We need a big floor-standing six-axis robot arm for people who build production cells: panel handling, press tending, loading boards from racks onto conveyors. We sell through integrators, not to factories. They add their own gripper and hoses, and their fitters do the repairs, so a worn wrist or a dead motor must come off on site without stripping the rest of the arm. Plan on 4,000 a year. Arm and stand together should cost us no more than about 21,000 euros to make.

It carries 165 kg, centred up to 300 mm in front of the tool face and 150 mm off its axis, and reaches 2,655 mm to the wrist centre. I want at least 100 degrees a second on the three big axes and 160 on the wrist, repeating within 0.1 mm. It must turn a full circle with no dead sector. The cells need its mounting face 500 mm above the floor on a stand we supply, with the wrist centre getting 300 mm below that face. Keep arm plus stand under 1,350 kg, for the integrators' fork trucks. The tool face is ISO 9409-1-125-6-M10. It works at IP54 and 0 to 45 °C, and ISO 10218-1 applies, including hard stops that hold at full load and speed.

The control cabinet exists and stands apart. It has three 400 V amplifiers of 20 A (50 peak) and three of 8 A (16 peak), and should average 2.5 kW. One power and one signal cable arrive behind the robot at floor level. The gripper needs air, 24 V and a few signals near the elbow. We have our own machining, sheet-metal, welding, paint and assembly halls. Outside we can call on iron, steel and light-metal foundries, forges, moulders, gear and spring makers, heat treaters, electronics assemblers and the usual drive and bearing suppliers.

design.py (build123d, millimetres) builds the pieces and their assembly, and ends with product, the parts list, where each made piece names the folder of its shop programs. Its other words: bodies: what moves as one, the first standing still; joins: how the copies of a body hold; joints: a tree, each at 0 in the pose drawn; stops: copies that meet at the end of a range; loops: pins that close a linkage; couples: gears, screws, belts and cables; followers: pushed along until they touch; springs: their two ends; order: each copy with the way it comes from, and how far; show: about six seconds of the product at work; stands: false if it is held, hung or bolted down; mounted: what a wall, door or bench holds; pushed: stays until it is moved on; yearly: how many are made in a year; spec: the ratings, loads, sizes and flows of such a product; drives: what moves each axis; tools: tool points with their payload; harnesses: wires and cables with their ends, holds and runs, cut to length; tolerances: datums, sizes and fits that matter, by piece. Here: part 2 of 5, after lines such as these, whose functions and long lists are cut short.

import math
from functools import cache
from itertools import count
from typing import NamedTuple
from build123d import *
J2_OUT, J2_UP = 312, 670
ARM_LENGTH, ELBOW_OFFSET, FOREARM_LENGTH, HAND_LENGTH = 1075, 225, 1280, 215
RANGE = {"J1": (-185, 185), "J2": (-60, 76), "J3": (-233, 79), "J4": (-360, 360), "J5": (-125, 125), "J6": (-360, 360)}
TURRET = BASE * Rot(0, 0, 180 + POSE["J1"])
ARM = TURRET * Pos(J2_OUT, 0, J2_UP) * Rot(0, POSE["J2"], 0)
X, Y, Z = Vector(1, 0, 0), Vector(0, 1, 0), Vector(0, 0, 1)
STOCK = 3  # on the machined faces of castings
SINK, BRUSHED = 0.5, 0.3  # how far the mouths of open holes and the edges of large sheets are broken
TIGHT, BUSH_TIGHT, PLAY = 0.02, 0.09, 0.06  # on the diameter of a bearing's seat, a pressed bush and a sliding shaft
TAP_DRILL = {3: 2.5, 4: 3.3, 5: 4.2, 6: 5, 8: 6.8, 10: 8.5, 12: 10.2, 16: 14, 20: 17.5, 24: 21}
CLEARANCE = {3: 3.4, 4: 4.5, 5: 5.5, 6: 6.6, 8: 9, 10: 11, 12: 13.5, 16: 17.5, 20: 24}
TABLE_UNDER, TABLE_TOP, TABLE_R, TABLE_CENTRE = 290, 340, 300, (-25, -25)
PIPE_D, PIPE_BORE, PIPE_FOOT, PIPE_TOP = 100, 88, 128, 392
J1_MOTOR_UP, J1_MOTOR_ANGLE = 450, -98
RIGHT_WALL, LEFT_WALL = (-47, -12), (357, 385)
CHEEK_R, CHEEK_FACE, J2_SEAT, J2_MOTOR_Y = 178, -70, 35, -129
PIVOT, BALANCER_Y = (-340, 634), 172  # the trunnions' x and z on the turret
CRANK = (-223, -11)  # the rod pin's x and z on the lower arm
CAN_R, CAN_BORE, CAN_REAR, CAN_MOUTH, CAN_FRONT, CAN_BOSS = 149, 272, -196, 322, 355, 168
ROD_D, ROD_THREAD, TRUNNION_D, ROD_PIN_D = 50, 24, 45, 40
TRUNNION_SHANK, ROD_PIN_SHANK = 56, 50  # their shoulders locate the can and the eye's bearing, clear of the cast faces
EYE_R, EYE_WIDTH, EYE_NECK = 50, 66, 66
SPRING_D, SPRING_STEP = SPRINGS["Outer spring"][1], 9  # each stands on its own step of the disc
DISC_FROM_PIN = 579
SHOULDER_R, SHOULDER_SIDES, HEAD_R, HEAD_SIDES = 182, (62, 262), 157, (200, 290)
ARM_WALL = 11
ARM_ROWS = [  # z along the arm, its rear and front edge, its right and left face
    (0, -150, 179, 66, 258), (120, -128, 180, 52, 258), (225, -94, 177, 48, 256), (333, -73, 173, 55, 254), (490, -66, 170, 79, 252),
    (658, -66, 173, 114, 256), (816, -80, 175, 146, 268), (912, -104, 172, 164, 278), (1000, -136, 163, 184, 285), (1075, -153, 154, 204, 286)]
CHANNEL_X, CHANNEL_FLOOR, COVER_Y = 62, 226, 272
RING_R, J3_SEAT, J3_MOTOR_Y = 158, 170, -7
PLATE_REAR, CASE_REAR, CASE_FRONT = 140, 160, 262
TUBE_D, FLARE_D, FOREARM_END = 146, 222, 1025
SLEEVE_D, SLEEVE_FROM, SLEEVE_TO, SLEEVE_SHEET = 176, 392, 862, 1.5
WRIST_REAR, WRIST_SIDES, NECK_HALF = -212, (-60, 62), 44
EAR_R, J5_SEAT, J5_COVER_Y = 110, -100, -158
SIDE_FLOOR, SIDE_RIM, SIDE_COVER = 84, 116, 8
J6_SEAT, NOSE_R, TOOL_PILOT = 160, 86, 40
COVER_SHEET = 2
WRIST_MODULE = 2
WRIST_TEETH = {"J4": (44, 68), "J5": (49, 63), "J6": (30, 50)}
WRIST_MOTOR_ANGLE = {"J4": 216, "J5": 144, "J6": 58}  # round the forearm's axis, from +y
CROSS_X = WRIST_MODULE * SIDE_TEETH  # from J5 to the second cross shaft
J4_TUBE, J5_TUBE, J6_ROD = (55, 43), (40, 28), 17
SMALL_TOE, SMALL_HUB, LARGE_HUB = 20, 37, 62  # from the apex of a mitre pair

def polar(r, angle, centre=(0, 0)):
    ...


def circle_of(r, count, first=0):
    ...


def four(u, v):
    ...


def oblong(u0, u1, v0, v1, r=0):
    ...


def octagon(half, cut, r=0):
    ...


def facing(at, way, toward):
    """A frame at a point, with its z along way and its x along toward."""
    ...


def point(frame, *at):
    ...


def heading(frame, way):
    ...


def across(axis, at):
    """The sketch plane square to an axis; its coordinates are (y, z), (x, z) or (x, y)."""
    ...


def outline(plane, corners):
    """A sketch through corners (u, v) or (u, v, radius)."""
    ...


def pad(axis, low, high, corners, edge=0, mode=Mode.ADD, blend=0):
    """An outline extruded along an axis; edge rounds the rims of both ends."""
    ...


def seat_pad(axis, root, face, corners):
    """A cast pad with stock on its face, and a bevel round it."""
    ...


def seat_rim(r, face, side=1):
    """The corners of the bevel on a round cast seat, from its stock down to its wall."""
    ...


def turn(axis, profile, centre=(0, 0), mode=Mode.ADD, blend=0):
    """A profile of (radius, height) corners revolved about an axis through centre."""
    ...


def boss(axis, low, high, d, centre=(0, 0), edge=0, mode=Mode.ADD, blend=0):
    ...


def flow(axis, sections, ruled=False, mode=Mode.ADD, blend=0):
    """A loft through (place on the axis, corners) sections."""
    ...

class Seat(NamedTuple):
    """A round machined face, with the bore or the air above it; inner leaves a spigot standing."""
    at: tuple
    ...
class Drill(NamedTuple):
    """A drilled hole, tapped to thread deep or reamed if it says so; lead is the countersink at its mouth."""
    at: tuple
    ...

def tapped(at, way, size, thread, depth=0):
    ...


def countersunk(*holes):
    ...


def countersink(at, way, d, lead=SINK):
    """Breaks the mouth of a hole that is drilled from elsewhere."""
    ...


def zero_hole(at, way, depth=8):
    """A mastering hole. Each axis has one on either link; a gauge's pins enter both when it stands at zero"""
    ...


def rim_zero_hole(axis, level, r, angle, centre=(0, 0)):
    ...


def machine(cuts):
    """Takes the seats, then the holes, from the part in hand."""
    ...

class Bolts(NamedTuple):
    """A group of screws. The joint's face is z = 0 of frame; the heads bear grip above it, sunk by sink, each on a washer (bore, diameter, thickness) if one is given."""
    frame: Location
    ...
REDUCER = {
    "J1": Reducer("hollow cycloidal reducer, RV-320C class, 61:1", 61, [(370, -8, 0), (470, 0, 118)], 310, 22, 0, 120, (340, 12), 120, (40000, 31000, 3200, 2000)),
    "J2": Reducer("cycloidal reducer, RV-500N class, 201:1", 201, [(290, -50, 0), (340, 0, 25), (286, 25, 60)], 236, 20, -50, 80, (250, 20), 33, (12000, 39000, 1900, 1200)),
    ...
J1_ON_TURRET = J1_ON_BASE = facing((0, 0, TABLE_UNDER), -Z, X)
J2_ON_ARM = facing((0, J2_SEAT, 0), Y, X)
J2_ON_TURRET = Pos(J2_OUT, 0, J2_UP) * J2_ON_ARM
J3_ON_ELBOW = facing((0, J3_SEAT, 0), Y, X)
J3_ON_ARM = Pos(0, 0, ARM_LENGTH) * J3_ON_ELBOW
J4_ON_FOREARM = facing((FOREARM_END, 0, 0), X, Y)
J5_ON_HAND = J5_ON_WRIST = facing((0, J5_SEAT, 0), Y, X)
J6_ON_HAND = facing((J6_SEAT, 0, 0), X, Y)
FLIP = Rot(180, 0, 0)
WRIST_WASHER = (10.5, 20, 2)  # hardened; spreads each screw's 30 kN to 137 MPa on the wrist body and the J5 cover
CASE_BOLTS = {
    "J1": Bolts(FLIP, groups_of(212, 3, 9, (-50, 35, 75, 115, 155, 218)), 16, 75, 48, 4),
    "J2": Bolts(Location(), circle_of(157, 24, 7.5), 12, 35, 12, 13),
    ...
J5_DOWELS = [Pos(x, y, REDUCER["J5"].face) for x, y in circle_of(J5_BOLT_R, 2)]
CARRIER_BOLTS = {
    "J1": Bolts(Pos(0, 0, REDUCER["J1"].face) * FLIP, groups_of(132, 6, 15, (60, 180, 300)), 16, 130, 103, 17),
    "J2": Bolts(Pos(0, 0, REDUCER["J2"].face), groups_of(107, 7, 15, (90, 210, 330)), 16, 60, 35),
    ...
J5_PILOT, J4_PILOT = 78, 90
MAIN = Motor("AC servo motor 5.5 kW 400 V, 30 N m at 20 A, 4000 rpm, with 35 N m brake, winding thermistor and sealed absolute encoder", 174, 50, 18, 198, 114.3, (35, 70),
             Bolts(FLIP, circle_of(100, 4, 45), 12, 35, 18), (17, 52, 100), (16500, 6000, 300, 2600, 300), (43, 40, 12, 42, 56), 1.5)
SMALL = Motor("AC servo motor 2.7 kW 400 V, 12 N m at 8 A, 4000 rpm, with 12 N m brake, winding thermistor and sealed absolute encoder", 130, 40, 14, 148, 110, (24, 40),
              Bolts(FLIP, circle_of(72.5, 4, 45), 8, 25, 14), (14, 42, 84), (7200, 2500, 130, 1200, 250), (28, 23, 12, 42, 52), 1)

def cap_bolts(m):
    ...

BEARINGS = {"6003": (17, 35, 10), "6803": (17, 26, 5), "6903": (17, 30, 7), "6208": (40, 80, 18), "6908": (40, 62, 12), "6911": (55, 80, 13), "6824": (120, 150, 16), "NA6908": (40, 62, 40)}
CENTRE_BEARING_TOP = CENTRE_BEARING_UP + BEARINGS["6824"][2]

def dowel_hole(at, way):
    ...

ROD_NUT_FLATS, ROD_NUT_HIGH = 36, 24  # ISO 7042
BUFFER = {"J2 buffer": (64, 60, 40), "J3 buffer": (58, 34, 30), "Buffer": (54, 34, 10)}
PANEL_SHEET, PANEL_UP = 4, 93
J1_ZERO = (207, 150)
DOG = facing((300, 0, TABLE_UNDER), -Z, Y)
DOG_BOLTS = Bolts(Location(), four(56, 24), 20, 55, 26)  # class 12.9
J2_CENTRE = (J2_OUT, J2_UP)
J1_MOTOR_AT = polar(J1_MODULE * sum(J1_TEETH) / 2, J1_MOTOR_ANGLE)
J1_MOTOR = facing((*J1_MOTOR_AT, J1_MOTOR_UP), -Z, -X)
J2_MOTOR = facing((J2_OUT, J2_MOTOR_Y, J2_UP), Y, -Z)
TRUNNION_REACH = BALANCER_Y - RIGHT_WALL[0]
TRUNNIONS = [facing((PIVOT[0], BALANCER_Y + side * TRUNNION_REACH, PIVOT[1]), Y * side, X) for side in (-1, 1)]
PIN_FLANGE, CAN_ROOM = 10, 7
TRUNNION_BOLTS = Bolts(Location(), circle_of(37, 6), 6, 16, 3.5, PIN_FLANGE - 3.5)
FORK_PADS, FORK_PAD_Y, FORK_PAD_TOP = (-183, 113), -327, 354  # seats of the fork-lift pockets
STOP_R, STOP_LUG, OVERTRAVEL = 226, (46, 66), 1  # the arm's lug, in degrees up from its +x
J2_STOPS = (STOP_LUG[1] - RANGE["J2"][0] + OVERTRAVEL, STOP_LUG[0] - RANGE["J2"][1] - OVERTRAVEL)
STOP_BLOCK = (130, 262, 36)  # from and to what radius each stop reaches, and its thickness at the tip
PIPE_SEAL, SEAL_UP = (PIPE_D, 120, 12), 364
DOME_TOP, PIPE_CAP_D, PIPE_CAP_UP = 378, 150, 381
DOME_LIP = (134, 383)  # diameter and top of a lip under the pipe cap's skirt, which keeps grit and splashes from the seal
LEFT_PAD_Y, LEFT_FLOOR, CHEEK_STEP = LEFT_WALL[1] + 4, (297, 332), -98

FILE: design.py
WALL_FACE, WALL_PAD_Y, STOP_SIDES = RIGHT_WALL[0] + 4, RIGHT_WALL[0] - 3, (RIGHT_WALL[0] + 2, J2_SEAT - 7)
COLUMN_SIDES = (-112, J2_SEAT - 5)
COLUMN_WALL, COLUMN_CORE_HOLE = 16, (70, (228, 425))  # the wall that closes the column's left side, and the diameter and place of its core's print
GUARD = facing((0, LEFT_WALL[1], 385), Y, X)
GUARD_BOLTS = Bolts(Location(), [(14, -18), (56, -18)], 6, 12, PANEL_SHEET, standard="ISO7380")
WARNING = facing((250, COLUMN_SIDES[0], 515), -Y, X)  # on the column, just under the J2 motor


def stop_block(angle, side, inner, outer, thick):
    """Corners of the block that a J2 buffer meets when the arm's lug stands at angle; side 1 puts it at the larger angles."""
    gap = BUFFER["J2 buffer"][2]
    corners = [(inner, gap, 0), (outer, gap, 5), (outer, gap + thick, 10), (inner, gap + thick * 1.7, 0)]
    return [(*polar(side * off, angle + 90, polar(r, angle, J2_CENTRE)), radius) for r, off, radius in corners]


def buffer_place(angle, side, r, y, centre=(0, 0), gap=0):
    x, z = polar(side * gap, angle + 90, polar(r, angle, centre))
    (ux, uz), (rx, rz) = polar(-side, angle + 90), polar(1, angle)
    return facing((x, y, z), (ux, 0, uz), (rx, 0, rz))


def trunnion_boss(side, r):
    inside, outside = CAN_BOSS + CAN_ROOM, TRUNNION_REACH + STOCK
    turn("y", [(u, BALANCER_Y + side * v) for u, v in ((0, inside), (r - 2, inside), (r, inside + 2), *seat_rim(r, TRUNNION_REACH)[::-1], (0, outside))], PIVOT)


@cache
def turret_casting():
    mx, my = J1_MOTOR_AT
    with BuildPart() as turret:
        # table, gear dome and the J1 motor's tower
        turn("z", [(0, TABLE_UNDER + 3), (TABLE_R, TABLE_UNDER + 3, 14), (TABLE_R, TABLE_TOP, 7), (0, TABLE_TOP)], TABLE_CENTRE)
        turn("z", [(0, 320), (170, 320), (166, 368, 12), (92, 368, 3), (88, DOME_TOP, 4), (0, DOME_TOP)], blend=6)
        turn("z", [(0, TABLE_UNDER - STOCK), *seat_rim(237, TABLE_UNDER, -1), (237, 300), (0, 300)])
        boss("z", TABLE_UNDER + 1, J1_MOTOR_UP - 10, 156, J1_MOTOR_AT)
        seat_pad("z", J1_MOTOR_UP - 22, J1_MOTOR_UP, oblong(mx - 91, mx + 91, my - 91, my + 91, 14))
        boss("y", my - 88, my - 50, 40, (mx, 396), edge=4)
        for x in FORK_PADS:
            pad("z", 314, FORK_PAD_TOP, oblong(x - 51, x + 51, FORK_PAD_Y, -200 if x > 0 else -178, 6), edge=3)
        # left wall
        pad("z", *LEFT_FLOOR, [(-256, 100, 8), (132, 100, 8), (132, LEFT_WALL[1] - 4, 8), (-256, LEFT_WALL[1] - 4, 8)], edge=4)
        pad("y", *LEFT_WALL, [(136, 295, 8), (-260, 295, 8), (-266, 430, 120), (-388, 606), (-318, 688), (-120, 505, 200), (-30, 452, 120), (136, 420, 12)], edge=5)
        pad("y", LEFT_WALL[1] - 6, LEFT_PAD_Y, oblong(-195, -90, 395, 445, 6), edge=2)
        pad("x", -258, -228, [(150, 300), (372, 300), (372, 425), (300, 400, 40), (215, 395, 20)], edge=4)
        trunnion_boss(1, 61)
        x, y, z = CLAMPS["turret"][1].frame.position
        boss("z", 320, z, 74, (x, y))
        x, y, z = CLAMPS["turret"][2].frame.position
        pad("z", 320, z, oblong(x - 17, x + 17, y - 36, y + 50, 6))
        # right wall
        pad("y", WALL_FACE, RIGHT_WALL[1], [(200, 325), (-300, 325), (-292, 478, 30), (-388, 598), (-362, 694), (128, 808, 10), (144, 808), (200, 740)], edge=6)
        pad("y", RIGHT_WALL[0] + 6, RIGHT_WALL[1] - 2, oblong(-250, -142, 712, 764, 6), edge=3)
        pad("y", WALL_PAD_Y, -20, oblong(-62, 26, 718, 756, 6), edge=2)
        trunnion_boss(-1, 64)
        pad("y", -60, -28, [(-262, 345, 10), (-188, 520, 60), (-182, 706, 14), (40, 706, 70), (104, 600, 60), (104, 400, 10), (-100, 400), (-176, 372), (-180, 345)], mode=Mode.SUBTRACT)
        pad("y", RIGHT_WALL[1] - 2, 0, oblong(-70, 90, 480, 700, 30), edge=3)
        pad("y", -60, RIGHT_WALL[1] - 4, oblong(-52, 72, 440, 686, 30), mode=Mode.SUBTRACT)  # cable niche
        x, y, z = CLAMPS["turret"][0].frame.position
        pad("y", y, RIGHT_WALL[1], oblong(x - 40, x + 40, z - 18, z + 18, 6))
        pad("y", -60, 10, oblong(-58, 78, 396, 500, 16), mode=Mode.SUBTRACT)
        # column and cheek of J2
        pad("y", *COLUMN_SIDES, [(128, 312, 18), (250, 296, 18), (314, 345, 30), (314, 470, 60), (380, 560, 18), (230, 620, 18), (150, 500, 80)], edge=16)
        turn("y", [(0, J2_SEAT + STOCK), *seat_rim(CHEEK_R, J2_SEAT), (CHEEK_R, CHEEK_FACE, 8), (142, CHEEK_FACE, 5), (136, CHEEK_STEP, 10), (0, CHEEK_STEP)], J2_CENTRE)
        pad("y", CHEEK_FACE + 1, -47, [(*polar(r, a, J2_CENTRE), 4) for r, a in ((166, 83), (200, 78), (200, 69), (187, 66), (187, 50), (166, 45))], edge=2)  # lug for a limit switch
        seat_pad("y", -80, J2_MOTOR_Y, oblong(J2_OUT - 96, J2_OUT + 96, J2_UP - 96, J2_UP + 96, 18))
        for angle, side in zip(J2_STOPS, (1, -1)):
            pad("y", *STOP_SIDES, stop_block(angle, side, *STOP_BLOCK), edge=3)
        pad("y", -110, -64, [(220, 668, 4), (196, 650, 20), (160, 500, 8), (190, 500, 8), (220, 580, 4)], edge=3)  # rib from the motor's seat to the column
        seat_pad("z", TABLE_TOP + 4, TABLE_UNDER, oblong(250, 346, -80, 80, 16))  # seat of the stop dog
        # cored rooms
        boss("z", DOME_TOP, PIPE_TOP + 20, PIPE_CAP_D + 10, mode=Mode.SUBTRACT)
        boss("z", DOME_TOP - 1, DOME_LIP[1], DOME_LIP[0])
        boss("y", RIGHT_WALL[0] - 10, LEFT_WALL[1] + 20, TRUNNION_SHANK - 2 * STOCK, PIVOT, mode=Mode.SUBTRACT)
        boss("y", 0, COLUMN_SIDES[1], *COLUMN_CORE_HOLE, mode=Mode.SUBTRACT)
        pad("y", -92, COLUMN_SIDES[1] - COLUMN_WALL, [(156, 374, 10), (176, 346, 10), (292, 350, 16), (292, 488, 12), (232, 508, 60), (188, 534, 8), (170, 490, 40)], mode=Mode.SUBTRACT)
        pad("y", -92, -46, [(200, 470), (292, 470), (330, 536, 8), (230, 556, 20)], mode=Mode.SUBTRACT)
        turn("y", [(0, 60), (142, 60), (142, -21), (138, -25), (123, -29), (119, -34), (115, -71), (108, -78), (54, -78), (54, -150), (0, -150)], J2_CENTRE, mode=Mode.SUBTRACT)
        turn("z", [(0, 280), (182, 280), (182, 296), (153, 296), (153, 331), (151, 333), (72, 333), (72, 347), (53, 347), (53, 400), (0, 400)], mode=Mode.SUBTRACT)
        for middle in (170, 202, 234):  # the last keeps 17 from the pinion's chamber
            corners = [(246, -13), (298, -13), (306, 0), (298, 13), (246, 13)]
            pad("z", 280, TABLE_TOP - 15, [(*polar(r, middle + a), 8) for r, a in corners], mode=Mode.SUBTRACT)
        pad("z", 280, 318, [(-222, 140, 8), (-110, 232, 60), (0, 256, 8), (0, 350, 8), (-222, 350, 8)], mode=Mode.SUBTRACT)
        pad("y", LEFT_WALL[0] - 1, LEFT_WALL[0] + 12, [(-6, 345, 10), (-220, 345, 10), (-222, 440, 20), (-296, 530, 10), (-250, 590, 10), (-135, 488, 200), (-6, 424, 10)], mode=Mode.SUBTRACT)
        turn("z", [(0, 298), (61, 298), (61, 336), (60, 426), (54, 432), (54, 460), (0, 460)], J1_MOTOR_AT, mode=Mode.SUBTRACT)
    return turret.part


WALL_HOLES = [(-204, 706), (-46, 738), (10, 738)]  # for a user's brackets
RIM_HOLES = (-87, -79)  # degrees round the table
J2_ZERO, J3_ZERO, J4_ZERO = -15, 90, 45  # where the mastering holes lie round each axis
# Each *_CLAMPING list gives holes that bolt a casting to the mill's table
TURRET_CLAMPING = {"z": [(FORK_PADS[0] - 20, -285), (FORK_PADS[0] + 20, -275), (FORK_PADS[1], -290), (-70, 330), (50, 310)],
                   "y": WALL_HOLES + [polar(66 * side, angle + 90, polar(190, angle, J2_CENTRE)) for angle, side in zip(J2_STOPS, (1, -1))]}


def turret_open_holes():
    """The holes that no screw fills, each with its countersinks."""
    threads = [*(tapped((*polar(TABLE_R, angle, TABLE_CENTRE), 312), -Vector(polar(1, angle)), 8, 12) for angle in RIM_HOLES),
               *(tapped((x + step, FORK_PAD_Y, 334), Y, 12, 20) for x in FORK_PADS for step in (-30, 0, 30)),
               *(tapped((x + step, LEFT_WALL[1], 330), -Y, 12, 20) for x in (-205, 60) for step in (-30, 0, 30)),
               *(tapped((-258, 270, z), X, 16, 20) for z in (318, 366)), *(tapped((x, -26, 764), -Z, 10, 16) for x in (-225, -167)),
               *(tapped((x, WALL_FACE, z), Y, 12, 18) for x, z in ((-300, 545), (-206, 617))),
               *(tapped((x, LEFT_PAD_Y, 420), -Y, 8, 10) for x in (-175, -110)), *(tapped((J2_OUT + x, CHEEK_STEP, J2_UP + 114), Y, 8, 10) for x in (0, 45))]
    upright = [Drill((x, y, FORK_PAD_TOP), -Z, 9, 66) if y < 0 else Drill((x, y, LEFT_FLOOR[1]), -Z, 9, 44) for x, y in TURRET_CLAMPING["z"]]
    faces = [(WALL_FACE, RIGHT_WALL[1]), *[(WALL_PAD_Y, RIGHT_WALL[1])] * 2, *[STOP_SIDES] * 2]
    lying = [cut for (x, z), (near, far) in zip(TURRET_CLAMPING["y"], faces) for cut in (Drill((x, near, z), Y, 11, far - near + 4), countersink((x, far, z), -Y, 11))]
    on_cheek_face = [point(J2_ON_TURRET, x, y, CHEEK_FACE - J2_SEAT) for x, y in CASE_BOLTS["J2"].spots if x > 40 or y < 80]  # the other five end in the column
    return [*countersunk(*threads, *upright, *lying), *(countersink(at, Y, TAP_DRILL[CASE_BOLTS["J2"].size]) for at in on_cheek_face)]


def turret_cuts():
    j2 = lambda y: (J2_OUT, y, J2_UP)
    return [Seat((0, 0, TABLE_UNDER), -Z, 480), Seat((0, 0, TABLE_UNDER + 9), -Z, REDUCER["J1"].case[0][0], 9, lead=0.5),
            Seat((0, 0, CENTRE_BEARING_TOP), -Z, BEARINGS["6824"][1], 18), Seat((0, 0, SEAL_UP - 1), -Z, 138, SEAL_UP - CENTRE_BEARING_TOP), Seat((0, 0, SEAL_UP + PIPE_SEAL[2]), -Z, PIPE_SEAL[1], 14),
            Seat(J1_MOTOR.position, Z, 256), Seat((*J1_MOTOR_AT, J1_MOTOR_UP - 26), Z, MAIN.pilot, 26, lead=0.5),
            Seat(j2(J2_SEAT), Y, 2 * CHEEK_R + 6), Seat(j2(J2_SEAT - 52), Y, REDUCER["J2"].case[0][0], 52, lead=0.5),
            Seat(j2(J2_MOTOR_Y), -Y, 266), Seat(j2(J2_MOTOR_Y + 8), -Y, MAIN.pilot, 8, lead=0.5),
            *(cut for t in TRUNNIONS for cut in (Seat(t.position, heading(t, Z), 134), Seat(point(t, 0, 0, -50), heading(t, Z), TRUNNION_SHANK, 50, lead=0.5), *TRUNNION_BOLTS.on(t).tapped())),
            *CASE_BOLTS["J1"].on(J1_ON_TURRET).clear(), *CASE_BOLTS["J2"].on(J2_ON_TURRET).tapped(J2_SEAT - CHEEK_FACE + 1),
            *MAIN.bolts.on(J1_MOTOR).tapped(), *MAIN.bolts.on(J2_MOTOR).tapped(), *GUARD_BOLTS.on(GUARD).tapped(),
            Seat(DOG.position, -Z, 184), *DOG_BOLTS.on(DOG).tapped(), zero_hole((-J1_ZERO[0], -J1_ZERO[1], TABLE_TOP), -Z, 18), rim_zero_hole("y", 20, CHEEK_R, J2_ZERO, J2_CENTRE),
            *turret_open_holes(), *fitting_holes("turret")]


def make_turret():
    with BuildPart() as turret:
        add(turret_casting())
        machine(turret_cuts())
    return turret.part


# ================================================================ lower arm
J3_CENTRE = (0, ARM_LENGTH)
LUG_GAP = EYE_WIDTH / 2 + 3
LUGS = ((104, BALANCER_Y - LUG_GAP), (BALANCER_Y + LUG_GAP, 264))
ROD_PIN = facing((CRANK[0], LUGS[1][1], CRANK[1]), Y, X)
ROD_PIN_BOLTS = Bolts(Location(), circle_of(32, 4, 45), 6, 16, 3.5, PIN_FLANGE - 3.5)
ROD_PIN_BORE = Seat(point(ROD_PIN, 0, 0, -146), Y, ROD_PIN_SHANK, 146, lead=0.5)
ROD_PIN_RELIEF = Seat(ROD_PIN_BORE.at + Y, -Y, ROD_PIN_SHANK + 2, 15, lead=SINK)
HEAD_RIBS = (90, 210, 330)  # between the groups of screws
CORE_HOLES = [(CHANNEL_X, 300), (CHANNEL_X, 733)]
ARM_COVER = facing((CHANNEL_X, COVER_Y, 580), Y, Z)
ARM_COVER_BOLTS = Bolts(Location(), four(100, 68), 6, 12, COVER_SHEET, standard="ISO7380")
ELBOW_LUG, ELBOW_STOP_R = (-3, 11), 204  # the elbow's lug, in degrees up from its +x
J3_STOPS = (ELBOW_LUG[1] - RANGE["J3"][0] + OVERTRAVEL, ELBOW_LUG[0] - RANGE["J3"][1] - OVERTRAVEL)
J3_STOP_SIDES, LUG_R = (116, 190), 52


def arm_sections(rows, wall=0):
    return [(z, oblong(x0 + wall, x1 - wall, y0 + wall, y1 - wall, 24 - wall)) for z, x0, x1, y0, y1 in rows]


def cable_channel(wall, mode):
    half = 46 + wall
    pad("x", CHANNEL_X - half, CHANNEL_X + half, [(310, 250 - wall), (CHANNEL_FLOOR - wall, 290 - wall, 30), (CHANNEL_FLOOR - wall, 775 + wall, 60), (310, 880 + wall)], mode=mode)


@cache
def arm_room():
    with BuildPart() as room:
        flow("z", arm_sections(ARM_ROWS[1:-2], ARM_WALL))
        boss("y", 0, 320, 2 * SHOULDER_R + 20, mode=Mode.SUBTRACT)
        boss("y", 0, 320, 2 * HEAD_R + 40, J3_CENTRE, mode=Mode.SUBTRACT)
        cable_channel(ARM_WALL, Mode.SUBTRACT)
    return room.part


@cache
def lower_arm_casting():
    j2_face, j3_face = J2_SEAT + REDUCER["J2"].face, J3_SEAT + REDUCER["J3"].face
    with BuildPart() as arm:
        flow("z", arm_sections(ARM_ROWS))
        turn("y", [(0, SHOULDER_SIDES[0]), (SHOULDER_R, SHOULDER_SIDES[0], 3), (SHOULDER_R, SHOULDER_SIDES[1], 20), (0, SHOULDER_SIDES[1])])
        turn("y", [(0, HEAD_SIDES[0]), (HEAD_R, HEAD_SIDES[0], 3), (HEAD_R, HEAD_SIDES[1], 16), (0, HEAD_SIDES[1])], J3_CENTRE)
        for low, high in LUGS:
            pad("y", low + 2, min(high - 2, 252), [(-70, 215), (-168, 78, 160), polar(49, 125, CRANK), polar(49, 235, CRANK), (-110, -132)], edge=5)
        boss("y", *LUGS[0], 2 * LUG_R, CRANK, edge=3)
        turn("y", [(0, LUGS[1][1] + STOCK), *seat_rim(LUG_R, LUGS[1][1]), (LUG_R, LUGS[1][0], 3), (0, LUGS[1][0])], CRANK)
        pad("y", -40, 80, [(*polar(r, a), 4) for r, a in ((192, STOP_LUG[0]), (258, STOP_LUG[0]), (258, STOP_LUG[1]), (192, STOP_LUG[1]))], edge=3)
        pad("y", *J3_STOP_SIDES, [(*polar(side * BUFFER["J3 buffer"][2], angle + 90, polar(r, angle, J3_CENTRE)), 4)
                            for angle, side in zip(J3_STOPS, (1, -1)) for r in (172, 236)[::side]], edge=3)
        for head in ARM_COVER_BOLTS.on(ARM_COVER).heads():
            boss("y", 244, COVER_Y, 24, (head.position.X, head.position.Z), edge=2)
        for x, z, y in ARM_BOSSES:
            boss("y", y - 26, y, 30, (x, z), edge=3)
        for seat in CLAMPS["arm"]:
            x, y, z = seat.frame.position
            pad("y", 240, y, oblong(x - 46, x + 46, z - 22, z + 22, 8), edge=3)
        cable_channel(0, Mode.SUBTRACT)
        add(arm_room(), mode=Mode.SUBTRACT)
        for hole in CORE_HOLES:
            boss("y", 0, 300, 46, hole, mode=Mode.SUBTRACT)
        boss("y", LUGS[0][1], LUGS[1][0], 2 * EYE_R + 16, CRANK, mode=Mode.SUBTRACT)
        pad("y", 150, HEAD_SIDES[0] + 1, [(-200, 942), (-60, 942), (120, 985), (200, 985), (200, 1100), (-200, 1100)], mode=Mode.SUBTRACT)
        # rooms for the reducers on the right, and for their screws on the left
        turn("y", [(0, 30), (186, 30), (180, SHOULDER_SIDES[0] + 1), (149, SHOULDER_SIDES[0] + 1), (147, j2_face - 14, 4), (122, j2_face - 14), (122, j2_face - STOCK), (80, j2_face - STOCK),
                   (76, j2_face + 8), (0, j2_face + 8)], mode=Mode.SUBTRACT)
        turn("y", [(0, 280), (146, 280), (143, 246, 4), (156, 242, 6), (156, j2_face + 30, 10), (132, j2_face + 30), (126, j2_face + 35 + STOCK), (84, j2_face + 35 + STOCK), (76, j2_face + 28), (0, j2_face + 28)], mode=Mode.SUBTRACT)
        turn("y", [(0, 110), (172, 110), (168, HEAD_SIDES[0] + 1), (132, HEAD_SIDES[0] + 1), (131, j3_face - 10), (111, j3_face - 10), (111, j3_face - STOCK), (56, j3_face - STOCK),
                   (52, j3_face + 6), (0, j3_face + 6)], J3_CENTRE, mode=Mode.SUBTRACT)
        turn("y", [(0, 300), (136, 300), (122, j3_face + 26 + STOCK, 8), (52, j3_face + 26 + STOCK, 6), (42, 282, 6), (26, 282, 4), (22, 270, 4), (0, 270)], J3_CENTRE, mode=Mode.SUBTRACT)
        for angle in HEAD_RIBS:
            pad("y", 250, 279, [(*polar(off, angle + 90, polar(r, angle, J3_CENTRE)), 6) for r, off in ((34, -10), (142, -18), (142, 18), (34, 10))], edge=5)
    return arm.part


ARM_BOSSES = [(146, 229, 262), (146, 338, 262), (-38, 786, 272), (-54, 898, 284), (146, 786, 272), (-38, 400, 260)]  # x, z, top: for a user's hoses
ARM_CLAMPING = four(42, 42) + [(10, ARM_LENGTH), (-10, ARM_LENGTH)]


def lower_arm_cuts():
    j2_face, j3_face = J2_SEAT + REDUCER["J2"].face, J3_SEAT + REDUCER["J3"].face
    return [Seat((0, j2_face, 0), -Y, REDUCER["J2"].flange[0], 14, lead=0.5), Seat((0, j2_face + CARRIER_BOLTS["J2"].grip, 0), Y, 246),
            Seat((0, j3_face, ARM_LENGTH), -Y, REDUCER["J3"].flange[0], 10, lead=0.5),
            Seat(ROD_PIN.position, Y, 110), ROD_PIN_BORE, ROD_PIN_RELIEF, *ROD_PIN_BOLTS.on(ROD_PIN).tapped(),
            *CARRIER_BOLTS["J2"].on(J2_ON_ARM).clear(), *CARRIER_BOLTS["J3"].on(J3_ON_ARM).clear(), *ARM_COVER_BOLTS.on(ARM_COVER).tapped(),
            rim_zero_hole("y", 76, SHOULDER_R, J2_ZERO), rim_zero_hole("y", 214, HEAD_R, J3_ZERO, J3_CENTRE),
            *countersunk(*(tapped((x, y, z), -Y, 10, 12) for x, z, y in ARM_BOSSES), *(Drill((x, 270 if z > 500 else j2_face + 28, z), -Y, 6.8, 38) for x, z in ARM_CLAMPING)), *fitting_holes("arm")]


def make_lower_arm():
    with BuildPart() as arm:
        add(lower_arm_casting())
        machine(lower_arm_cuts())
    return arm.part


# ================================================================ elbow housing
J3_MOTOR = facing((0, J3_MOTOR_Y, 0), Y, -Z)
WRIST_MOTOR_AT = {axis: polar(WRIST_MODULE * sum(WRIST_TEETH[axis]) / 2, angle, (0, ELBOW_OFFSET)) for axis, angle in WRIST_MOTOR_ANGLE.items()}
WRIST_MOTOR = {axis: facing((PLATE_REAR, *at), X, -Z if axis == "J6" else -Y) for axis, at in WRIST_MOTOR_AT.items()}
GEAR_CASE = [(-164, 92, 30), (-36, 92, 30), (4, 112, 60), (75, 161, 60), (111, 212, 40), (111, 363, 30), (-164, 363, 30)]
GEAR_ROOM = [(-147, 108, 40), (-42, 108, 20), (-4, 127, 50), (63, 175, 50), (95, 220, 30), (95, 347, 40), (-147, 347, 40)]  # 5 or more from every gear
GEAR_ROOM_FILLET = 8  # round its floor
PLATE_BOLTS = Bolts(facing((CASE_REAR, 0, 0), -X, -Y), [(154, 122), (155, 225), (154, 328), (24, 355), (-102, 328), (-102, 222), (-51, 156), (17, 110)], 8, 25, 11, 9)
PLATE_DOWELS, DOWEL_SLIP = [(-155, 245), (83, 188)], 8.1
FOREARM_BOLTS = Bolts(facing((CASE_FRONT, 0, 0), -X, Y), circle_of(64, 12, 15), 12, 45, 21, 13 + GEAR_ROOM_FILLET / 2)  # driven from inside the gear case
FOREARM_SPIGOT, TUBE_BEARING_X = 100, 243
ELBOW_PANEL = facing((190, -118, 0), -Y, X)
ELBOW_PANEL_OUTLINE = [(-84, -112, 6), (-6, -112, 6), (84, 0, 6), (84, 62, 6), (-84, 62, 6)]
ELBOW_PANEL_BOLTS = Bolts(Location(), [(-76, -103), (-12, -103), (-76, 53), (50, -27)], 6, 12, PANEL_SHEET, standard="ISO7380")
RING_BOSSES = [polar(144, 22.5 + 45 * i) for i in range(1, 7)]
RING_RIBS = (135, 180, 225, 270)
# The neck is a closed box whose front wall runs straight on into the forearm's seat; its core is printed through a hole in the right wall
NECK_REAR, NECK_FRONT, NECK_TOP, NECK_SIDES, NECK_WALL = 164, CASE_FRONT - 2, 240, (-4, 112), 18
NECK_CORE_HOLE = (60, (167, 26))  # diameter and place

@cache
def elbow_housing_casting():
    with BuildPart() as housing:
        turn("y", [(0, J3_SEAT + STOCK), *seat_rim(RING_R, J3_SEAT), (RING_R, 122, 10), (136, 108, 10), (124, 60, 16), (0, 60)])
        for spot in RING_BOSSES:
            boss("y", 98, 160, 36, spot, edge=6)
        for angle in RING_RIBS:
            boss("y", 40, 114, 26, polar(122, angle), edge=6)
        seat_pad("y", 80, J3_MOTOR_Y, oblong(-90, 90, -90, 90, 14))
        boss("z", -106, -70, 36, (-41, 22), edge=5)
        pad("x", CASE_REAR - STOCK, 244, GEAR_CASE)
        fillet(housing.faces().sort_by(Axis.X)[-1].edges(), 14)
        turn("x", [(0, 236), (116, 236), (106, 252, 10), *seat_rim(106, CASE_FRONT)[::-1], (0, CASE_FRONT + STOCK)], (0, ELBOW_OFFSET))
        pad("y", *NECK_SIDES, [(40, -112, 16), (150, -84, 60), (NECK_FRONT, 60, 80), (NECK_FRONT, NECK_TOP, 16), (NECK_REAR, NECK_TOP, 16), (NECK_REAR, 76, 24), (40, 76, 16)], edge=14)  # neck
        pad("y", 86, 111, [(70, 62), (180, 62), (180, NECK_TOP), (NECK_REAR - 1, NECK_TOP), (NECK_REAR - 1, 108, 60), (70, 108)], edge=3)  # rib from the ring to the neck
        pad("y", 106, 147, [(*polar(r, a), 3) for r, a in ((140, ELBOW_LUG[0]), (234, ELBOW_LUG[0]), (234, ELBOW_LUG[1]), (140, ELBOW_LUG[1]))], edge=2)
        pad("y", -118, 10, [(106, 62), (106, -112, 6), (184, -112, 6), (274, 0, 4), (258, 12, 4), (174, -94, 4), (123, -94, 4), (123, 62)])  # walls of the outlet box
        pad("y", 90, 111, [(225, 56), (359, 94, 4), (359, 164, 4), (341, 164, 4), (337, 114, 10), (225, 112)], edge=2)  # horn for the harness clamp
        pad("y", -167, -150, oblong(178, 214, 126, 196, 6))
        pad("y", -171, -150, oblong(186, 222, 236, 330, 17), edge=4)
        pad("z", 350, 372, oblong(176, 226, -100, 60, 10), edge=3)
        # cored rooms
        pad("x", CASE_REAR - 20, 228, GEAR_ROOM, edge=GEAR_ROOM_FILLET, mode=Mode.SUBTRACT)
        boss("x", 220, 236, 42, WRIST_MOTOR_AT["J4"], mode=Mode.SUBTRACT)
        turn("x", [(0, 220), (42, 220), (42, 236), (37, 236), (37, 270), (0, 270)], (0, ELBOW_OFFSET), mode=Mode.SUBTRACT)
        turn("y", [(0, 180), (125, 180), (125, 128), (116, 116, 8), (108, 76, 8), (77, 76, 6), (74, 20), (54, 12), (54, -20), (0, -20)], mode=Mode.SUBTRACT)
        rear, front, right = NECK_REAR + NECK_WALL, NECK_FRONT - NECK_WALL, NECK_SIDES[0] + NECK_WALL
        pad("y", right, 96, [(134, -62, 8), (148, -56, 8), (front, 66, 40), (front, 98, 8), (rear, 98, 8), (rear, 60, 28), (134, 60, 8)], edge=5, mode=Mode.SUBTRACT)
        boss("y", NECK_SIDES[0], right + 6, *NECK_CORE_HOLE, mode=Mode.SUBTRACT)
        pad("x", rear + 1, front - 3, [(16, 70, 8), (93, 70, 8), (93, 180, 8), (75, 156, 30), (16, 115, 8)], edge=5, mode=Mode.SUBTRACT)  # up the neck, under the gear case's sloping wall
        pad("y", 16, 56, oblong(98, 144, -52, 52, 10), edge=6, mode=Mode.SUBTRACT)  # between the neck and the J3 motor's seat
    return housing.part


ELBOW_CLAMPING = {"x": [(-104, 22), (-24, 22), (-88, 50), (-24, 50)], "y": [(222, 0), (170, 48), (272, 90)]}
ELBOW_THROUGH = MAIN.bolts.spots[1:3]  # tapped holes that are drilled right through, for clamping


def elbow_housing_cuts():
    on_j4 = lambda x: (x, 0, ELBOW_OFFSET)
    return [Seat((0, J3_SEAT, 0), Y, 2 * RING_R + 6), Seat((0, J3_SEAT - 37, 0), Y, REDUCER["J3"].case[0][0], 37, lead=0.5),
            Seat((0, J3_MOTOR_Y + 8, 0), -Y, MAIN.pilot, 8, lead=0.5),
            Seat(on_j4(CASE_FRONT), X, 218), Seat(on_j4(CASE_FRONT - 7), X, FOREARM_SPIGOT, 7, lead=0.5), Seat(on_j4(TUBE_BEARING_X), X, BEARINGS["6911"][1], 12, lead=0.5),
            *CASE_BOLTS["J3"].on(J3_ON_ELBOW).tapped(), *MAIN.bolts.on(J3_MOTOR).tapped(), *PLATE_BOLTS.tapped(),
            *FOREARM_BOLTS.on(Pos(0, 0, ELBOW_OFFSET)).clear(), rim_zero_hole("y", 156, RING_R, J3_ZERO), *(dowel_hole((CASE_REAR, y, z), X) for y, z in PLATE_DOWELS),
            *ELBOW_PANEL_BOLTS.on(ELBOW_PANEL).tapped(),
            *countersunk(*(tapped((x, 98, z), Y, 10, 14) for x, z in RING_BOSSES), *(tapped((200, y, 372), -Z, 10, 12) for y in (-80, 40)),
                         *(Drill((106, y, z), X, 6.8, 20) for y, z in ELBOW_CLAMPING["x"]), *(Drill((x, 147 if z < 18 else 112, z), -Y, 6.8, 43) for x, z in ELBOW_CLAMPING["y"])),
            *(Drill((x, J3_MOTOR_Y - STOCK, z), Y, TAP_DRILL[12], 92) for x, z in ELBOW_THROUGH), *fitting_holes("elbow")]


def make_elbow_housing():
    with BuildPart() as housing:
        add(elbow_housing_casting())
        pad("x", CASE_REAR - STOCK, CASE_REAR, GEAR_CASE, mode=Mode.SUBTRACT)
        pad("y", J3_MOTOR_Y - STOCK, J3_MOTOR_Y, four(91, 91), mode=Mode.SUBTRACT)
        machine(elbow_housing_cuts())
    return housing.part


# ================================================================ forearm
SLEEVE_SCREWS_X, SLEEVE_SCREW_ANGLE = (565, 625, 685), 7
SLEEVE_BOLTS = [Bolts(Rot(quarter + side * SLEEVE_SCREW_ANGLE, 0, 0) * Pos(0, 0, SLEEVE_D / 2 - SLEEVE_SHEET), [(x, 0) for x in SLEEVE_SCREWS_X], 5, 10, SLEEVE_SHEET, standard="ISO7380")
                for quarter in (0, 180) for side in (-1, 1)]
FOREARM_CLAMPING = circle_of(94, 4, 30)
# A wall with a lip seal on the J4 tube closes the J4 reducer's grease room behind
TUBE_SEAL, TUBE_SEAL_X = (J4_TUBE[0], 72, 8), 957
FOREARM_BORE = [(36, CASE_FRONT - 60), (36, 275), (50, 278, 6), (51, 304), (TUBE_D / 2 - 17, 316, 14), (TUBE_D / 2 - 12, TUBE_SEAL_X - 7, 10), (33, TUBE_SEAL_X - 4), (33, TUBE_SEAL_X + 9),
                (77, TUBE_SEAL_X + 12, 6), (77, FOREARM_END + 70)]
FLARE = ((TUBE_D / 2, 922), (FLARE_D / 2, 978))  # radius and x where its cone begins and ends
FOREARM_FLANGE_R = 105
FOREARM_FACE = Seat((CASE_FRONT, 0, 0), -X, 216, 6, inner=FOREARM_SPIGOT - PLAY)


def forearm_room():
    with BuildPart() as room:
        turn("x", [(0, FOREARM_BORE[0][1] - 3), *FOREARM_BORE, (0, FOREARM_BORE[-1][1] + 3)])
    return room.part


@cache
def forearm_casting():
    r, top, rear, end = TUBE_D / 2, SLEEVE_D / 2 - SLEEVE_SHEET, CASE_FRONT - STOCK, FOREARM_END + STOCK
    with BuildPart() as forearm:
        turn("x", [(35, rear - 6), (FOREARM_SPIGOT / 2 + STOCK, rear - 6), (FOREARM_SPIGOT / 2 + STOCK, rear), (FOREARM_FLANGE_R, rear), (FOREARM_FLANGE_R, CASE_FRONT + 19.5, 3), (r + 3, CASE_FRONT + 24, 3),
                   (r, 330, 100), (*FLARE[0], 70), (*FLARE[1], 14), (FLARE_D / 2, end), (76, end), (30, 985)])
        add(forearm_room(), mode=Mode.SUBTRACT)
        for x in SLEEVE_SCREWS_X:
            for turned in (90, 270):
                seat = outline(Plane.XY.rotated((turned - 14, 0, 0)), [(x - 16, r - 4), (x + 16, r - 4), (x + 11, top), (x - 11, top)])
                revolve(seat, Axis.X, 28)
    return forearm.part


def forearm_cuts():
    return [Seat((FOREARM_END, 0, 0), X, FLARE_D + 6), Seat((FOREARM_END - 27, 0, 0), X, REDUCER["J4"].case[0][0], 27, lead=0.5),
            Seat((TUBE_SEAL_X, 0, 0), X, TUBE_SEAL[1], 9.3, lead=0.5), *FOREARM_BOLTS.tapped(), *grease_ports("forearm"), rim_zero_hole("x", FOREARM_END - 12, FLARE_D / 2, J4_ZERO),
            *CASE_BOLTS["J4"].on(J4_ON_FOREARM).tapped(), *(hole for row in SLEEVE_BOLTS for hole in row.tapped()),
            *(Drill((x, y, z), way, d, depth) for y, z in FOREARM_CLAMPING for x, way, d, depth in ((FOREARM_END + STOCK, -X, 16, 9), (FOREARM_END + STOCK, -X, 6.8, 85), (CASE_FRONT, X, 6.8, 24))),
            *(countersink((CASE_FRONT + 23, y, z), -X, 6.8, 3.5) for y, z in FOREARM_CLAMPING)]


def make_forearm():
    with BuildPart() as forearm:
        add(forearm_casting())
        machine([Seat((CASE_FRONT - 6, 0, 0), -X, FOREARM_SPIGOT + 12), FOREARM_FACE, *forearm_cuts()])
        for r, x, side in ((FOREARM_FLANGE_R, CASE_FRONT, -1), (FLARE_D / 2, FOREARM_END, 1)):  # chamfers on the rims of both flanges
            turn("x", [(r - 2 * SINK, x + side * SINK), (r + SINK, x + side * SINK), (r + SINK, x - 2 * side * SINK)], mode=Mode.SUBTRACT)
    return forearm.part


# ================================================================ wrist
WRIST_BEARING_X, BUFFER_PAD, WRIST_FLANGE_R = -100, 52, 93
NECK_ROWS = [(-165, 57, 55), (-125, 48, 30), (-85, NECK_HALF, 10), (-60, NECK_HALF, 10), (-48, 45, 10), (-36, 48, 9), (-14, 52.8, 8), (0, 52.8, 8)]  # x, half height, corner: the neck swells into the J5 boss
J5_BOSS_R, J5_GAP = 64, 4  # the fork is bored out to run clear of the cast boss
MITRE_SPACER, QUILL_COLLAR = -WRIST_BEARING_X - LARGE_HUB, (48, 38)
QUILL_BEARINGS = (WRIST_BEARING_X, WRIST_BEARING_X - BEARINGS["6208"][2] - QUILL_COLLAR[1])  # their front faces
QUILL_SEAT = QUILL_BEARINGS[1] - BEARINGS["6208"][2]
MITRE_BORE = Seat((-24, 0, 0), -X, 76, -24 - WRIST_BEARING_X)  # the large mitre gear passes down it and turns in it
PIVOT_SEAL, PIVOT_BEARING_Y = (*BEARINGS["6911"][:2], 8), 40  # its inner ring meets no shoulder, so that the reducer alone locates the fork
WRIST_SCREW_SEAT = Seat((WRIST_REAR + CARRIER_BOLTS["J4"].grip - WRIST_WASHER[2], 0, 0), X, 190, 5, inner=131)


@cache
def wrist_body_casting():
    right, left = WRIST_SIDES
    with BuildPart() as body:
        turn("x", [(0, WRIST_REAR - STOCK), (WRIST_FLANGE_R, WRIST_REAR - STOCK), (WRIST_FLANGE_R, -186, 5), (61, -185, 4), (59, -150), (0, -150)])
        flow("x", [(x, oblong(-57, 57, -half, half, corner)) for x, half, corner in NECK_ROWS], ruled=True)
        turn("y", [(0, right - STOCK), (J5_BOSS_R, right - STOCK), (J5_BOSS_R, -34, 4), (55, -28, 6), (55, left + STOCK), (0, left + STOCK)])
        pad("z", -BUFFER_PAD, BUFFER_PAD, oblong(-150, -100, -30, 30, 6), edge=2)
        # cored rooms
        turn("x", [(0, -220), (42, -220), (42, QUILL_SEAT - 4), (37.5, QUILL_SEAT - 2), (37.5, WRIST_BEARING_X - 6), (35, WRIST_BEARING_X - 3), (35, 0), (0, 0)], mode=Mode.SUBTRACT)
        turn("y", [(0, -70), (36, -70), (36, -50), (41, -46), (41, 28), (33, 34), (33, 70), (0, 70)], mode=Mode.SUBTRACT)
    return body.part


def wrist_body_cuts():
    right, left = WRIST_SIDES
    return [Seat((WRIST_REAR, 0, 0), -X, 192), Seat((WRIST_REAR + 6, 0, 0), -X, J4_PILOT, 6, lead=0.5), Seat((WRIST_BEARING_X, 0, 0), -X, BEARINGS["6208"][1], WRIST_BEARING_X - QUILL_SEAT + 5), MITRE_BORE,
            Seat((0, right, 0), -Y, 134), Seat((0, right + 15, 0), -Y, J5_PILOT, 15, lead=0.5),
            Seat((0, left, 0), Y, 116), Seat((0, PIVOT_BEARING_Y, 0), Y, PIVOT_SEAL[1] - 1.5 * TIGHT, left - PIVOT_BEARING_Y, lead=0.5), Seat((0, PIVOT_BEARING_Y - 3, 0), Y, 72, 4), rim_zero_hole("y", 50, 55, 90),
            WRIST_SCREW_SEAT, *(Drill((WRIST_REAR, y, z), X, CLEARANCE[10], 26) for y, z in CARRIER_BOLTS["J4"].spots),
            *CARRIER_BOLTS["J5"].on(J5_ON_WRIST).tapped(), *(dowel_hole((J5_ON_WRIST * place).position, Y) for place in J5_DOWELS),
            rim_zero_hole("x", WRIST_REAR + 12, WRIST_FLANGE_R, J4_ZERO), *fitting_holes("wrist")]


def make_wrist_body():
    with BuildPart() as body:
        add(wrist_body_casting())
        machine(wrist_body_cuts())
    return body.part


SIDE_CASE = [(-70, -70, 46), (J6_SEAT + 2, -70, 24), (J6_SEAT + 2, 70, 24), (-70, 70, 46)]
SIDE_BOLTS = Bolts(facing((0, SIDE_RIM, 0), Y, X), [(x, side * z) for x, z in ((-46, 48), (15, 62), (85, 62), (144, 54)) for side in (-1, 1)], 6, 20, SIDE_COVER, standard="ISO7380")
CARTRIDGE_D = 58
FORK_CLAMPING = [(x, z) for x, z in CASE_BOLTS["J5"].spots if abs(z) > abs(x)]
CROSS_AXES = [facing((x, 0, 0), Y, X) for x in (0, CROSS_X)]
CARTRIDGE_BOLTS = Bolts(Pos(0, 0, SIDE_FLOOR), circle_of(36, 4, 45), 5, 14, 6)  # the flange on the J5 axis closes the grease room, and seats on a film of flange sealant


@cache
def wrist_fork_casting():
    with BuildPart() as fork:
        turn("y", [(0, J5_SEAT - STOCK), (EAR_R, J5_SEAT - STOCK), (EAR_R, -80, 4), (104.5, -76, 2), (104, -63, 2), (0, -63)])
        pad("y", -96, -64, [(40, -88), (150, -62, 10), (150, 62, 10), (40, 88)], edge=8)
        turn("x", [(0, 120), (45, 122), (74, 130, 10), (NOSE_R, 138, 4), (NOSE_R, J6_SEAT + STOCK), (0, J6_SEAT + STOCK)])
        pad("y", 66, SIDE_RIM + STOCK, SIDE_CASE, edge=2)
        boss("y", -70, 70, 69, (CROSS_X, 0))
        pad("y", -68, 68, oblong(CROSS_X, 130, -33, 33))
        # cored rooms
        boss("y", -110, -62, 154, mode=Mode.SUBTRACT)
        pad("y", SIDE_FLOOR + STOCK, 130, oblong(-55, CROSS_X + 55, -55, 55, 54), mode=Mode.SUBTRACT)
        turn("y", [(0, -29), (28, -29, 6), (28, 30), (24.5, 34), (24.5, 100), (0, 100)], (CROSS_X, 0), mode=Mode.SUBTRACT)
        boss("y", 60, 100, 49, mode=Mode.SUBTRACT)
        turn("x", [(0, CROSS_X), (27.5, CROSS_X), (27.5, 140), (59, 140), (59, 170), (0, 170)], mode=Mode.SUBTRACT)
    return fork.part


def wrist_fork_cuts():
    return [Seat((0, J5_SEAT, 0), -Y, 2 * EAR_R + 6), Seat((0, WRIST_SIDES[0] + 2, 0), -Y, REDUCER["J5"].case[2][0], WRIST_SIDES[0] + 2 - J5_SEAT, lead=0.5),
            Seat((J6_SEAT, 0, 0), X, 2 * NOSE_R + 4), Seat((J6_SEAT - 23, 0, 0), X, REDUCER["J6"].case[0][0], 23, lead=0.5),
            Seat((CROSS_X / 2, SIDE_RIM, 0), Y, 270), Seat((0, WRIST_SIDES[0] + 32, 0), -Y, 2 * (J5_BOSS_R + J5_GAP), 30),
            *(cut for axis, reach in zip(CROSS_AXES, (20, 54)) for cut in (Seat(point(axis, 0, 0, SIDE_FLOOR), Y, 88), Seat(point(axis, 0, 0, SIDE_FLOOR - reach), Y, CARTRIDGE_D, reach, lead=0.5),
                                                                          *CARTRIDGE_BOLTS.on(axis).tapped())),
            *CASE_BOLTS["J5"].on(J5_ON_HAND).tapped(), *(Drill((x, J5_SEAT - STOCK, z), Y, TAP_DRILL[10], 43) for x, z in FORK_CLAMPING),
            *CASE_BOLTS["J6"].on(J6_ON_HAND).tapped(), *SIDE_BOLTS.tapped(), *grease_ports("hand"), rim_zero_hole("y", 76, SIDE_CASE[-1][1], 90), rim_zero_hole("x", J6_SEAT - 10, NOSE_R, 90)]


def make_wrist_fork():
    with BuildPart() as fork:
        add(wrist_fork_casting())
        machine(wrist_fork_cuts())
    return fork.part


J5_COVER = J5_ON_HAND * Pos(0, 0, REDUCER["J5"].case[1][1]) * FLIP
J5_COVER_HIGH = J5_COVER.position.Y - J5_COVER_Y


def j5_cover_room():
    with BuildPart() as room:
        turn("z", [(0, -STOCK), (77, -STOCK), (76, J5_COVER_HIGH - 9, 5), (0, J5_COVER_HIGH - 9)])
    return room.part


@cache
def j5_cover_casting():
    with BuildPart() as cover:
        turn("z", [(0, -STOCK), (EAR_R, -STOCK), (EAR_R - 1.2, J5_COVER_HIGH - 5, 6), (84, J5_COVER_HIGH, 30), (0, J5_COVER_HIGH)])
        add(j5_cover_room(), mode=Mode.SUBTRACT)
    return cover.part


def j5_cover_cuts():
    return [Seat((0, 0, 0), -Z, 2 * EAR_R + 6), Seat((0, 0, 13), -Z, REDUCER["J5"].case[0][0], 13, lead=0.5),
            *CASE_BOLTS["J5"].on(J5_COVER.inverse() * J5_ON_HAND).clear(J5_COVER_HIGH + 1), tapped((0, 0, J5_COVER_HIGH), -Z, 10, 12)]


def make_j5_cover():
    with BuildPart() as cover:
        add(j5_cover_casting())
        machine(j5_cover_cuts())
    return cover.part


# ================================================================ balancer
PIN_ON_TURRET = point(TURRET.inverse() * ARM, CRANK[0], BALANCER_Y, CRANK[1])
PIVOT_TO_PIN = PIN_ON_TURRET - Vector(PIVOT[0], BALANCER_Y, PIVOT[1])
CAN = TURRET * Pos(PIVOT[0], BALANCER_Y, PIVOT[1]) * Rot(0, -math.degrees(math.atan2(PIVOT_TO_PIN.Z, PIVOT_TO_PIN.X)), 0)  # x runs along the rod
EYE = CAN * Pos(PIVOT_TO_PIN.length, 0, 0)
CAN_FLANGE, CAN_LUG_TIP = octagon(156, 68, 26), -180
CAN_BOLTS = Bolts(facing((CAN_MOUTH, 0, 0), X, Y), four(138, 80) + four(80, 138), 12, 45, 20, 13)
CAN_COVER = facing((CAN_REAR, 0, 0), -X, Y)
CAN_COVER_D, CAN_COVER_SHEET = 170, 6
CAN_COVER_BOLTS = Bolts(Location(), circle_of(66, 2), 6, 16, CAN_COVER_SHEET, standard="ISO7380")
BUSH_D, BUSH_LENGTH, GUIDE_D = 55, 32, 70
GUIDE_FACE, GUIDE_NIPPLE_X, WIPER = CAN_FRONT + 4, 343, (ROD_D - 0.2, 60, 8)
CAN_CLAMPING = four(112, 112)
CAN_PLAY, BUSH_FLANGE = 0.3, 2.8
# Two M20 bolts in these threads, under the cover, push the disc forward until the eye meets the arm's lugs, and hold it while a pin goes in or out
JACKING_HOLES, CAN_FLOOR = circle_of(66, 2, 90), 24


@cache
def balancer_can_casting():
    with BuildPart() as can:
        turn("x", [(0, CAN_REAR), (92, CAN_REAR), (CAN_R - 2, CAN_REAR + 14, 36), (CAN_R + 1, 300), (0, 300)])
        flow("x", [(215, octagon(138, 78, 84)), (272, CAN_FLANGE), (CAN_MOUTH + STOCK, CAN_FLANGE)], ruled=True)
        boss("y", -CAN_BOSS - STOCK, CAN_BOSS + STOCK, 104, edge=3, blend=12)
        pad("y", -16, 16, [(-80, -140), (-52, CAN_LUG_TIP, 8), (-22, CAN_LUG_TIP, 8), (-8, -140)], edge=4)
        turn("x", [(0, -220), (45, -220), (45, CAN_REAR + CAN_FLOOR), (84, CAN_REAR + CAN_FLOOR), (98, CAN_REAR + 15), (CAN_BORE / 2, CAN_REAR + 25, 20), (CAN_BORE / 2 + 3, 300), (CAN_BORE / 2, 306), (CAN_BORE / 2, 340), (0, 340)], mode=Mode.SUBTRACT)
        boss("y", -CAN_BOSS - 2 * STOCK, CAN_BOSS + 2 * STOCK, BUSH_D - 2 * STOCK, mode=Mode.SUBTRACT)
    return can.part


def balancer_can_cuts():
    return [Seat((CAN_MOUTH, 0, 0), X, 390), Seat((CAN_MOUTH - 8, 0, 0), X, CAN_BORE + 6, 8, lead=0.5), *CAN_BOLTS.tapped(), *(tapped((CAN_REAR, y, z), X, 6, 15) for y, z in CAN_COVER_BOLTS.spots),
            *(seat for side in (-1, 1) for seat in (Seat((0, side * CAN_BOSS, 0), Y * side, 110), Seat((0, side * (CAN_BOSS - 36), 0), Y * side, BUSH_D, 36, lead=0.5))),
            *(tapped((CAN_REAR, y, z), X, 20, CAN_FLOOR + 5) for y, z in JACKING_HOLES), tapped((288, 0, CAN_FLANGE[0][0]), -Z, 12, 22),  # the last takes a lifting eye
            *(Drill((CAN_MOUTH + STOCK, y, z), -X, d, depth) for y, z in CAN_CLAMPING for d, depth in ((16, 9), (8.5, 100)))]


def make_balancer_can():
    with BuildPart() as can:
        add(balancer_can_casting())
        machine(balancer_can_cuts())
    return can.part


SPRING_SEAT = CAN_MOUTH + 13
GUIDE_NIPPLE, GUIDE_PORT = facing((GUIDE_NIPPLE_X, CAN_FLANGE[0][0] - 0.4, 0), Y, Z), 66  # a finer drilling goes on from the port to the guide


def front_plate_room():
    with BuildPart() as room:
        turn("x", [(0, 300), (SPRING_D / 2 + 2, 300), (SPRING_D / 2 + 4, CAN_MOUTH - 6), (SPRING_D / 2 + 3, SPRING_SEAT, 2), (53, SPRING_SEAT, 3),
                   (52, CAN_MOUTH), (GUIDE_D / 2 - STOCK, CAN_MOUTH), (GUIDE_D / 2 - STOCK - 1.5, 370), (0, 370)])
    return room.part


@cache
def front_plate_casting():
    with BuildPart() as plate:
        extrude(outline(across("x", CAN_MOUTH - STOCK), CAN_FLANGE), CAN_FRONT - CAN_MOUTH + STOCK, taper=1.5)
        fillet(plate.faces().sort_by(Axis.X)[-1].edges(), 7)
        boss("x", CAN_MOUTH - 6, CAN_MOUTH, CAN_BORE + 6 + 2 * STOCK)
        add(front_plate_room(), mode=Mode.SUBTRACT)
    return plate.part


def front_plate_cuts():
    screw_holes, count = CAN_BOLTS.clear(), len(CAN_BOLTS.spots)
    return [Seat((CAN_MOUTH, 0, 0), -X, 390, 7, inner=CAN_BORE + 5.7), Seat((CAN_FRONT - 4, 0, 0), X, 96, 5), Seat((CAN_MOUTH - 1, 0, 0), X, GUIDE_D, CAN_FRONT - 3 - CAN_MOUTH, lead=0.5),
            *screw_holes[:count], *countersunk(*screw_holes[count:], *(Drill((CAN_FRONT, y, z), -X, 6.8, 30) for y, z in PLATE_VENTS)),
            *grease_ports("can"), Drill(GUIDE_NIPPLE.position - Y * GUIDE_PORT, -Y, 6, GUIDE_NIPPLE.position.Y - GUIDE_PORT - GUIDE_D / 2 + 1)]


PLATE_VENTS = circle_of(84, 4, 45)  # they open between two springs


def make_front_plate():
    with BuildPart() as plate:
        add(front_plate_casting())
        machine(front_plate_cuts())
    return plate.part


@cache
def rod_eye_casting():
    with BuildPart() as eye:
        boss("y", -EYE_WIDTH / 2 - STOCK, EYE_WIDTH / 2 + STOCK, 2 * EYE_R, edge=2)
        pad("y", -31, 31, [(-EYE_NECK - STOCK, -32), (-10, -40), (-10, 40), (-EYE_NECK - STOCK, 32)], edge=4)
        boss("y", -40, 40, BEARINGS["NA6908"][1] - 2 * STOCK, mode=Mode.SUBTRACT)
    return eye.part


def rod_eye_cuts():
    half, (_, outside, width) = EYE_WIDTH / 2, BEARINGS["NA6908"]
    return [Seat((0, half, 0), Y, 2 * EYE_R + 6), Seat((0, -half, 0), -Y, 2 * EYE_R + 6), Seat((0, -width / 2, 0), Y, outside - 2 * TIGHT, half + width / 2, lead=0.5),
            Seat((-EYE_NECK, 0, 0), -X, 96), tapped((-EYE_NECK, 0, 0), X, ROD_THREAD, 46, 50), *grease_ports("rod"),
            tapped(on_eye(127).position, -heading(on_eye(127), Z), 8, 8)]  # for a lifting eye


def make_rod_eye():
    with BuildPart() as eye:
        add(rod_eye_casting())
        machine(rod_eye_cuts())
    return eye.part


# ================================================================ encoder caps
CAP_WALL, CAP_DRAFT, CAP_NOSE, CAP_EARS = 3, 3, 32, 27
CAP_ROOT = CAP_WALL / 2  # radius of each inside corner; the corner outside it has one wall more


def cap_roots(builder):
    """The edges along which the last feature meets the rest, above the cap's rim."""
    return [edge for edge in builder.edges(Select.NEW) if edge.center().Z > 1]


def cap_body(m, wall):
    """The cap's outside (wall 0) or the room in it, standing on z = 0."""
    plate, dome, dome_d = m.cap
    half, lean = m.frame / 2 - wall, math.tan(math.radians(CAP_DRAFT))
    crest, hollow = CAP_ROOT + CAP_WALL - wall, CAP_ROOT + wall
    with BuildPart() as nose:
        flow("z", [(z, oblong(0, m.frame / 2 + 6 + 4 * wall - z * lean, -20 + wall + z * lean, 20 - wall - z * lean)) for z in (0, CAP_NOSE - wall)], ruled=True)
        fillet(nose.faces().sort_by(Axis.Z)[-1].edges().sort_by(SortBy.LENGTH)[-2:], crest)
    with BuildPart() as crown:
        flow("z", [(z, octagon(dome_d / 2 - wall - 2 * z * lean, 0.28 * dome_d - 0.59 * (wall + 2 * z * lean), 16 - wall)) for z in (0, dome - wall)], ruled=True)
        fillet(crown.faces().sort_by(Axis.Z)[-1].edges(), 6 - wall)
        add(nose.part)
        fillet(cap_roots(crown), hollow)
    with BuildPart() as body:
        flow("z", [(z, octagon(half - z * lean, m.corner - 0.59 * (wall + z * lean), 7 - wall)) for z in (0, plate - wall)], ruled=True)
        fillet(body.faces().sort_by(Axis.Z)[-1].edges(), crest)
        add(crown.part)
        fillet(cap_roots(body), hollow)
        flow("z", [(dome - wall + rise, oblong(inset - 11, 11 - inset, inset - 0.28 * dome_d, 0.28 * dome_d - inset, 2))
                   for rise, inset in ((-1, wall), (1, wall + 0.4))], ruled=True)  # raised field for the encoder's label
        for y in () if wall else (-CAP_EARS, CAP_EARS):  # ears that guard the plug
            flow("z", [(z, oblong(half - 16 + z * lean, half + 16 - z * lean, y - thick / 2, y + thick / 2)) for z, thick in ((0, CAP_WALL + 0.4), (CAP_NOSE, CAP_WALL - 0.8))], ruled=True)
            fillet(cap_roots(body), CAP_ROOT / 2)
    return body.part


def cap_room(m):
    plate, ceiling = m.cap[0], m.cap[0] - CAP_WALL
    with BuildPart() as room:
        add(cap_body(m, CAP_WALL))
        for spot in cap_bolts(m).spots:
            turn("z", [(0, 0), (4.2, 0), (4.6, ceiling, CAP_ROOT), (8, ceiling), (8, plate), (0, plate)], spot, mode=Mode.SUBTRACT)
    return room.part


def cap_pins(m):
    return [Solid.make_cone(2.25, 2.45, m.cap[0], Plane(origin=(x, y, 0))) for x, y in cap_bolts(m).spots]


def make_encoder_cap(m):
    with BuildPart() as cap:
        add(cap_body(m, 0))
        add([cap_room(m), *cap_pins(m)], mode=Mode.SUBTRACT)
    return cap.part


def make_main_cap():
    return make_encoder_cap(MAIN)


def make_wrist_cap():
    return make_encoder_cap(SMALL)


ROD_IN_EYE, DISC_RING, DISC_THICK = 34, 3 * SPRING_STEP, 37
ROD_TAIL, ROD_RELIEF = DISC_THICK + ROD_NUT_HIGH + 6, (19.6, 6)
ROD_LENGTH = ROD_TAIL + DISC_FROM_PIN - DISC_RING - EYE_NECK + ROD_IN_EYE
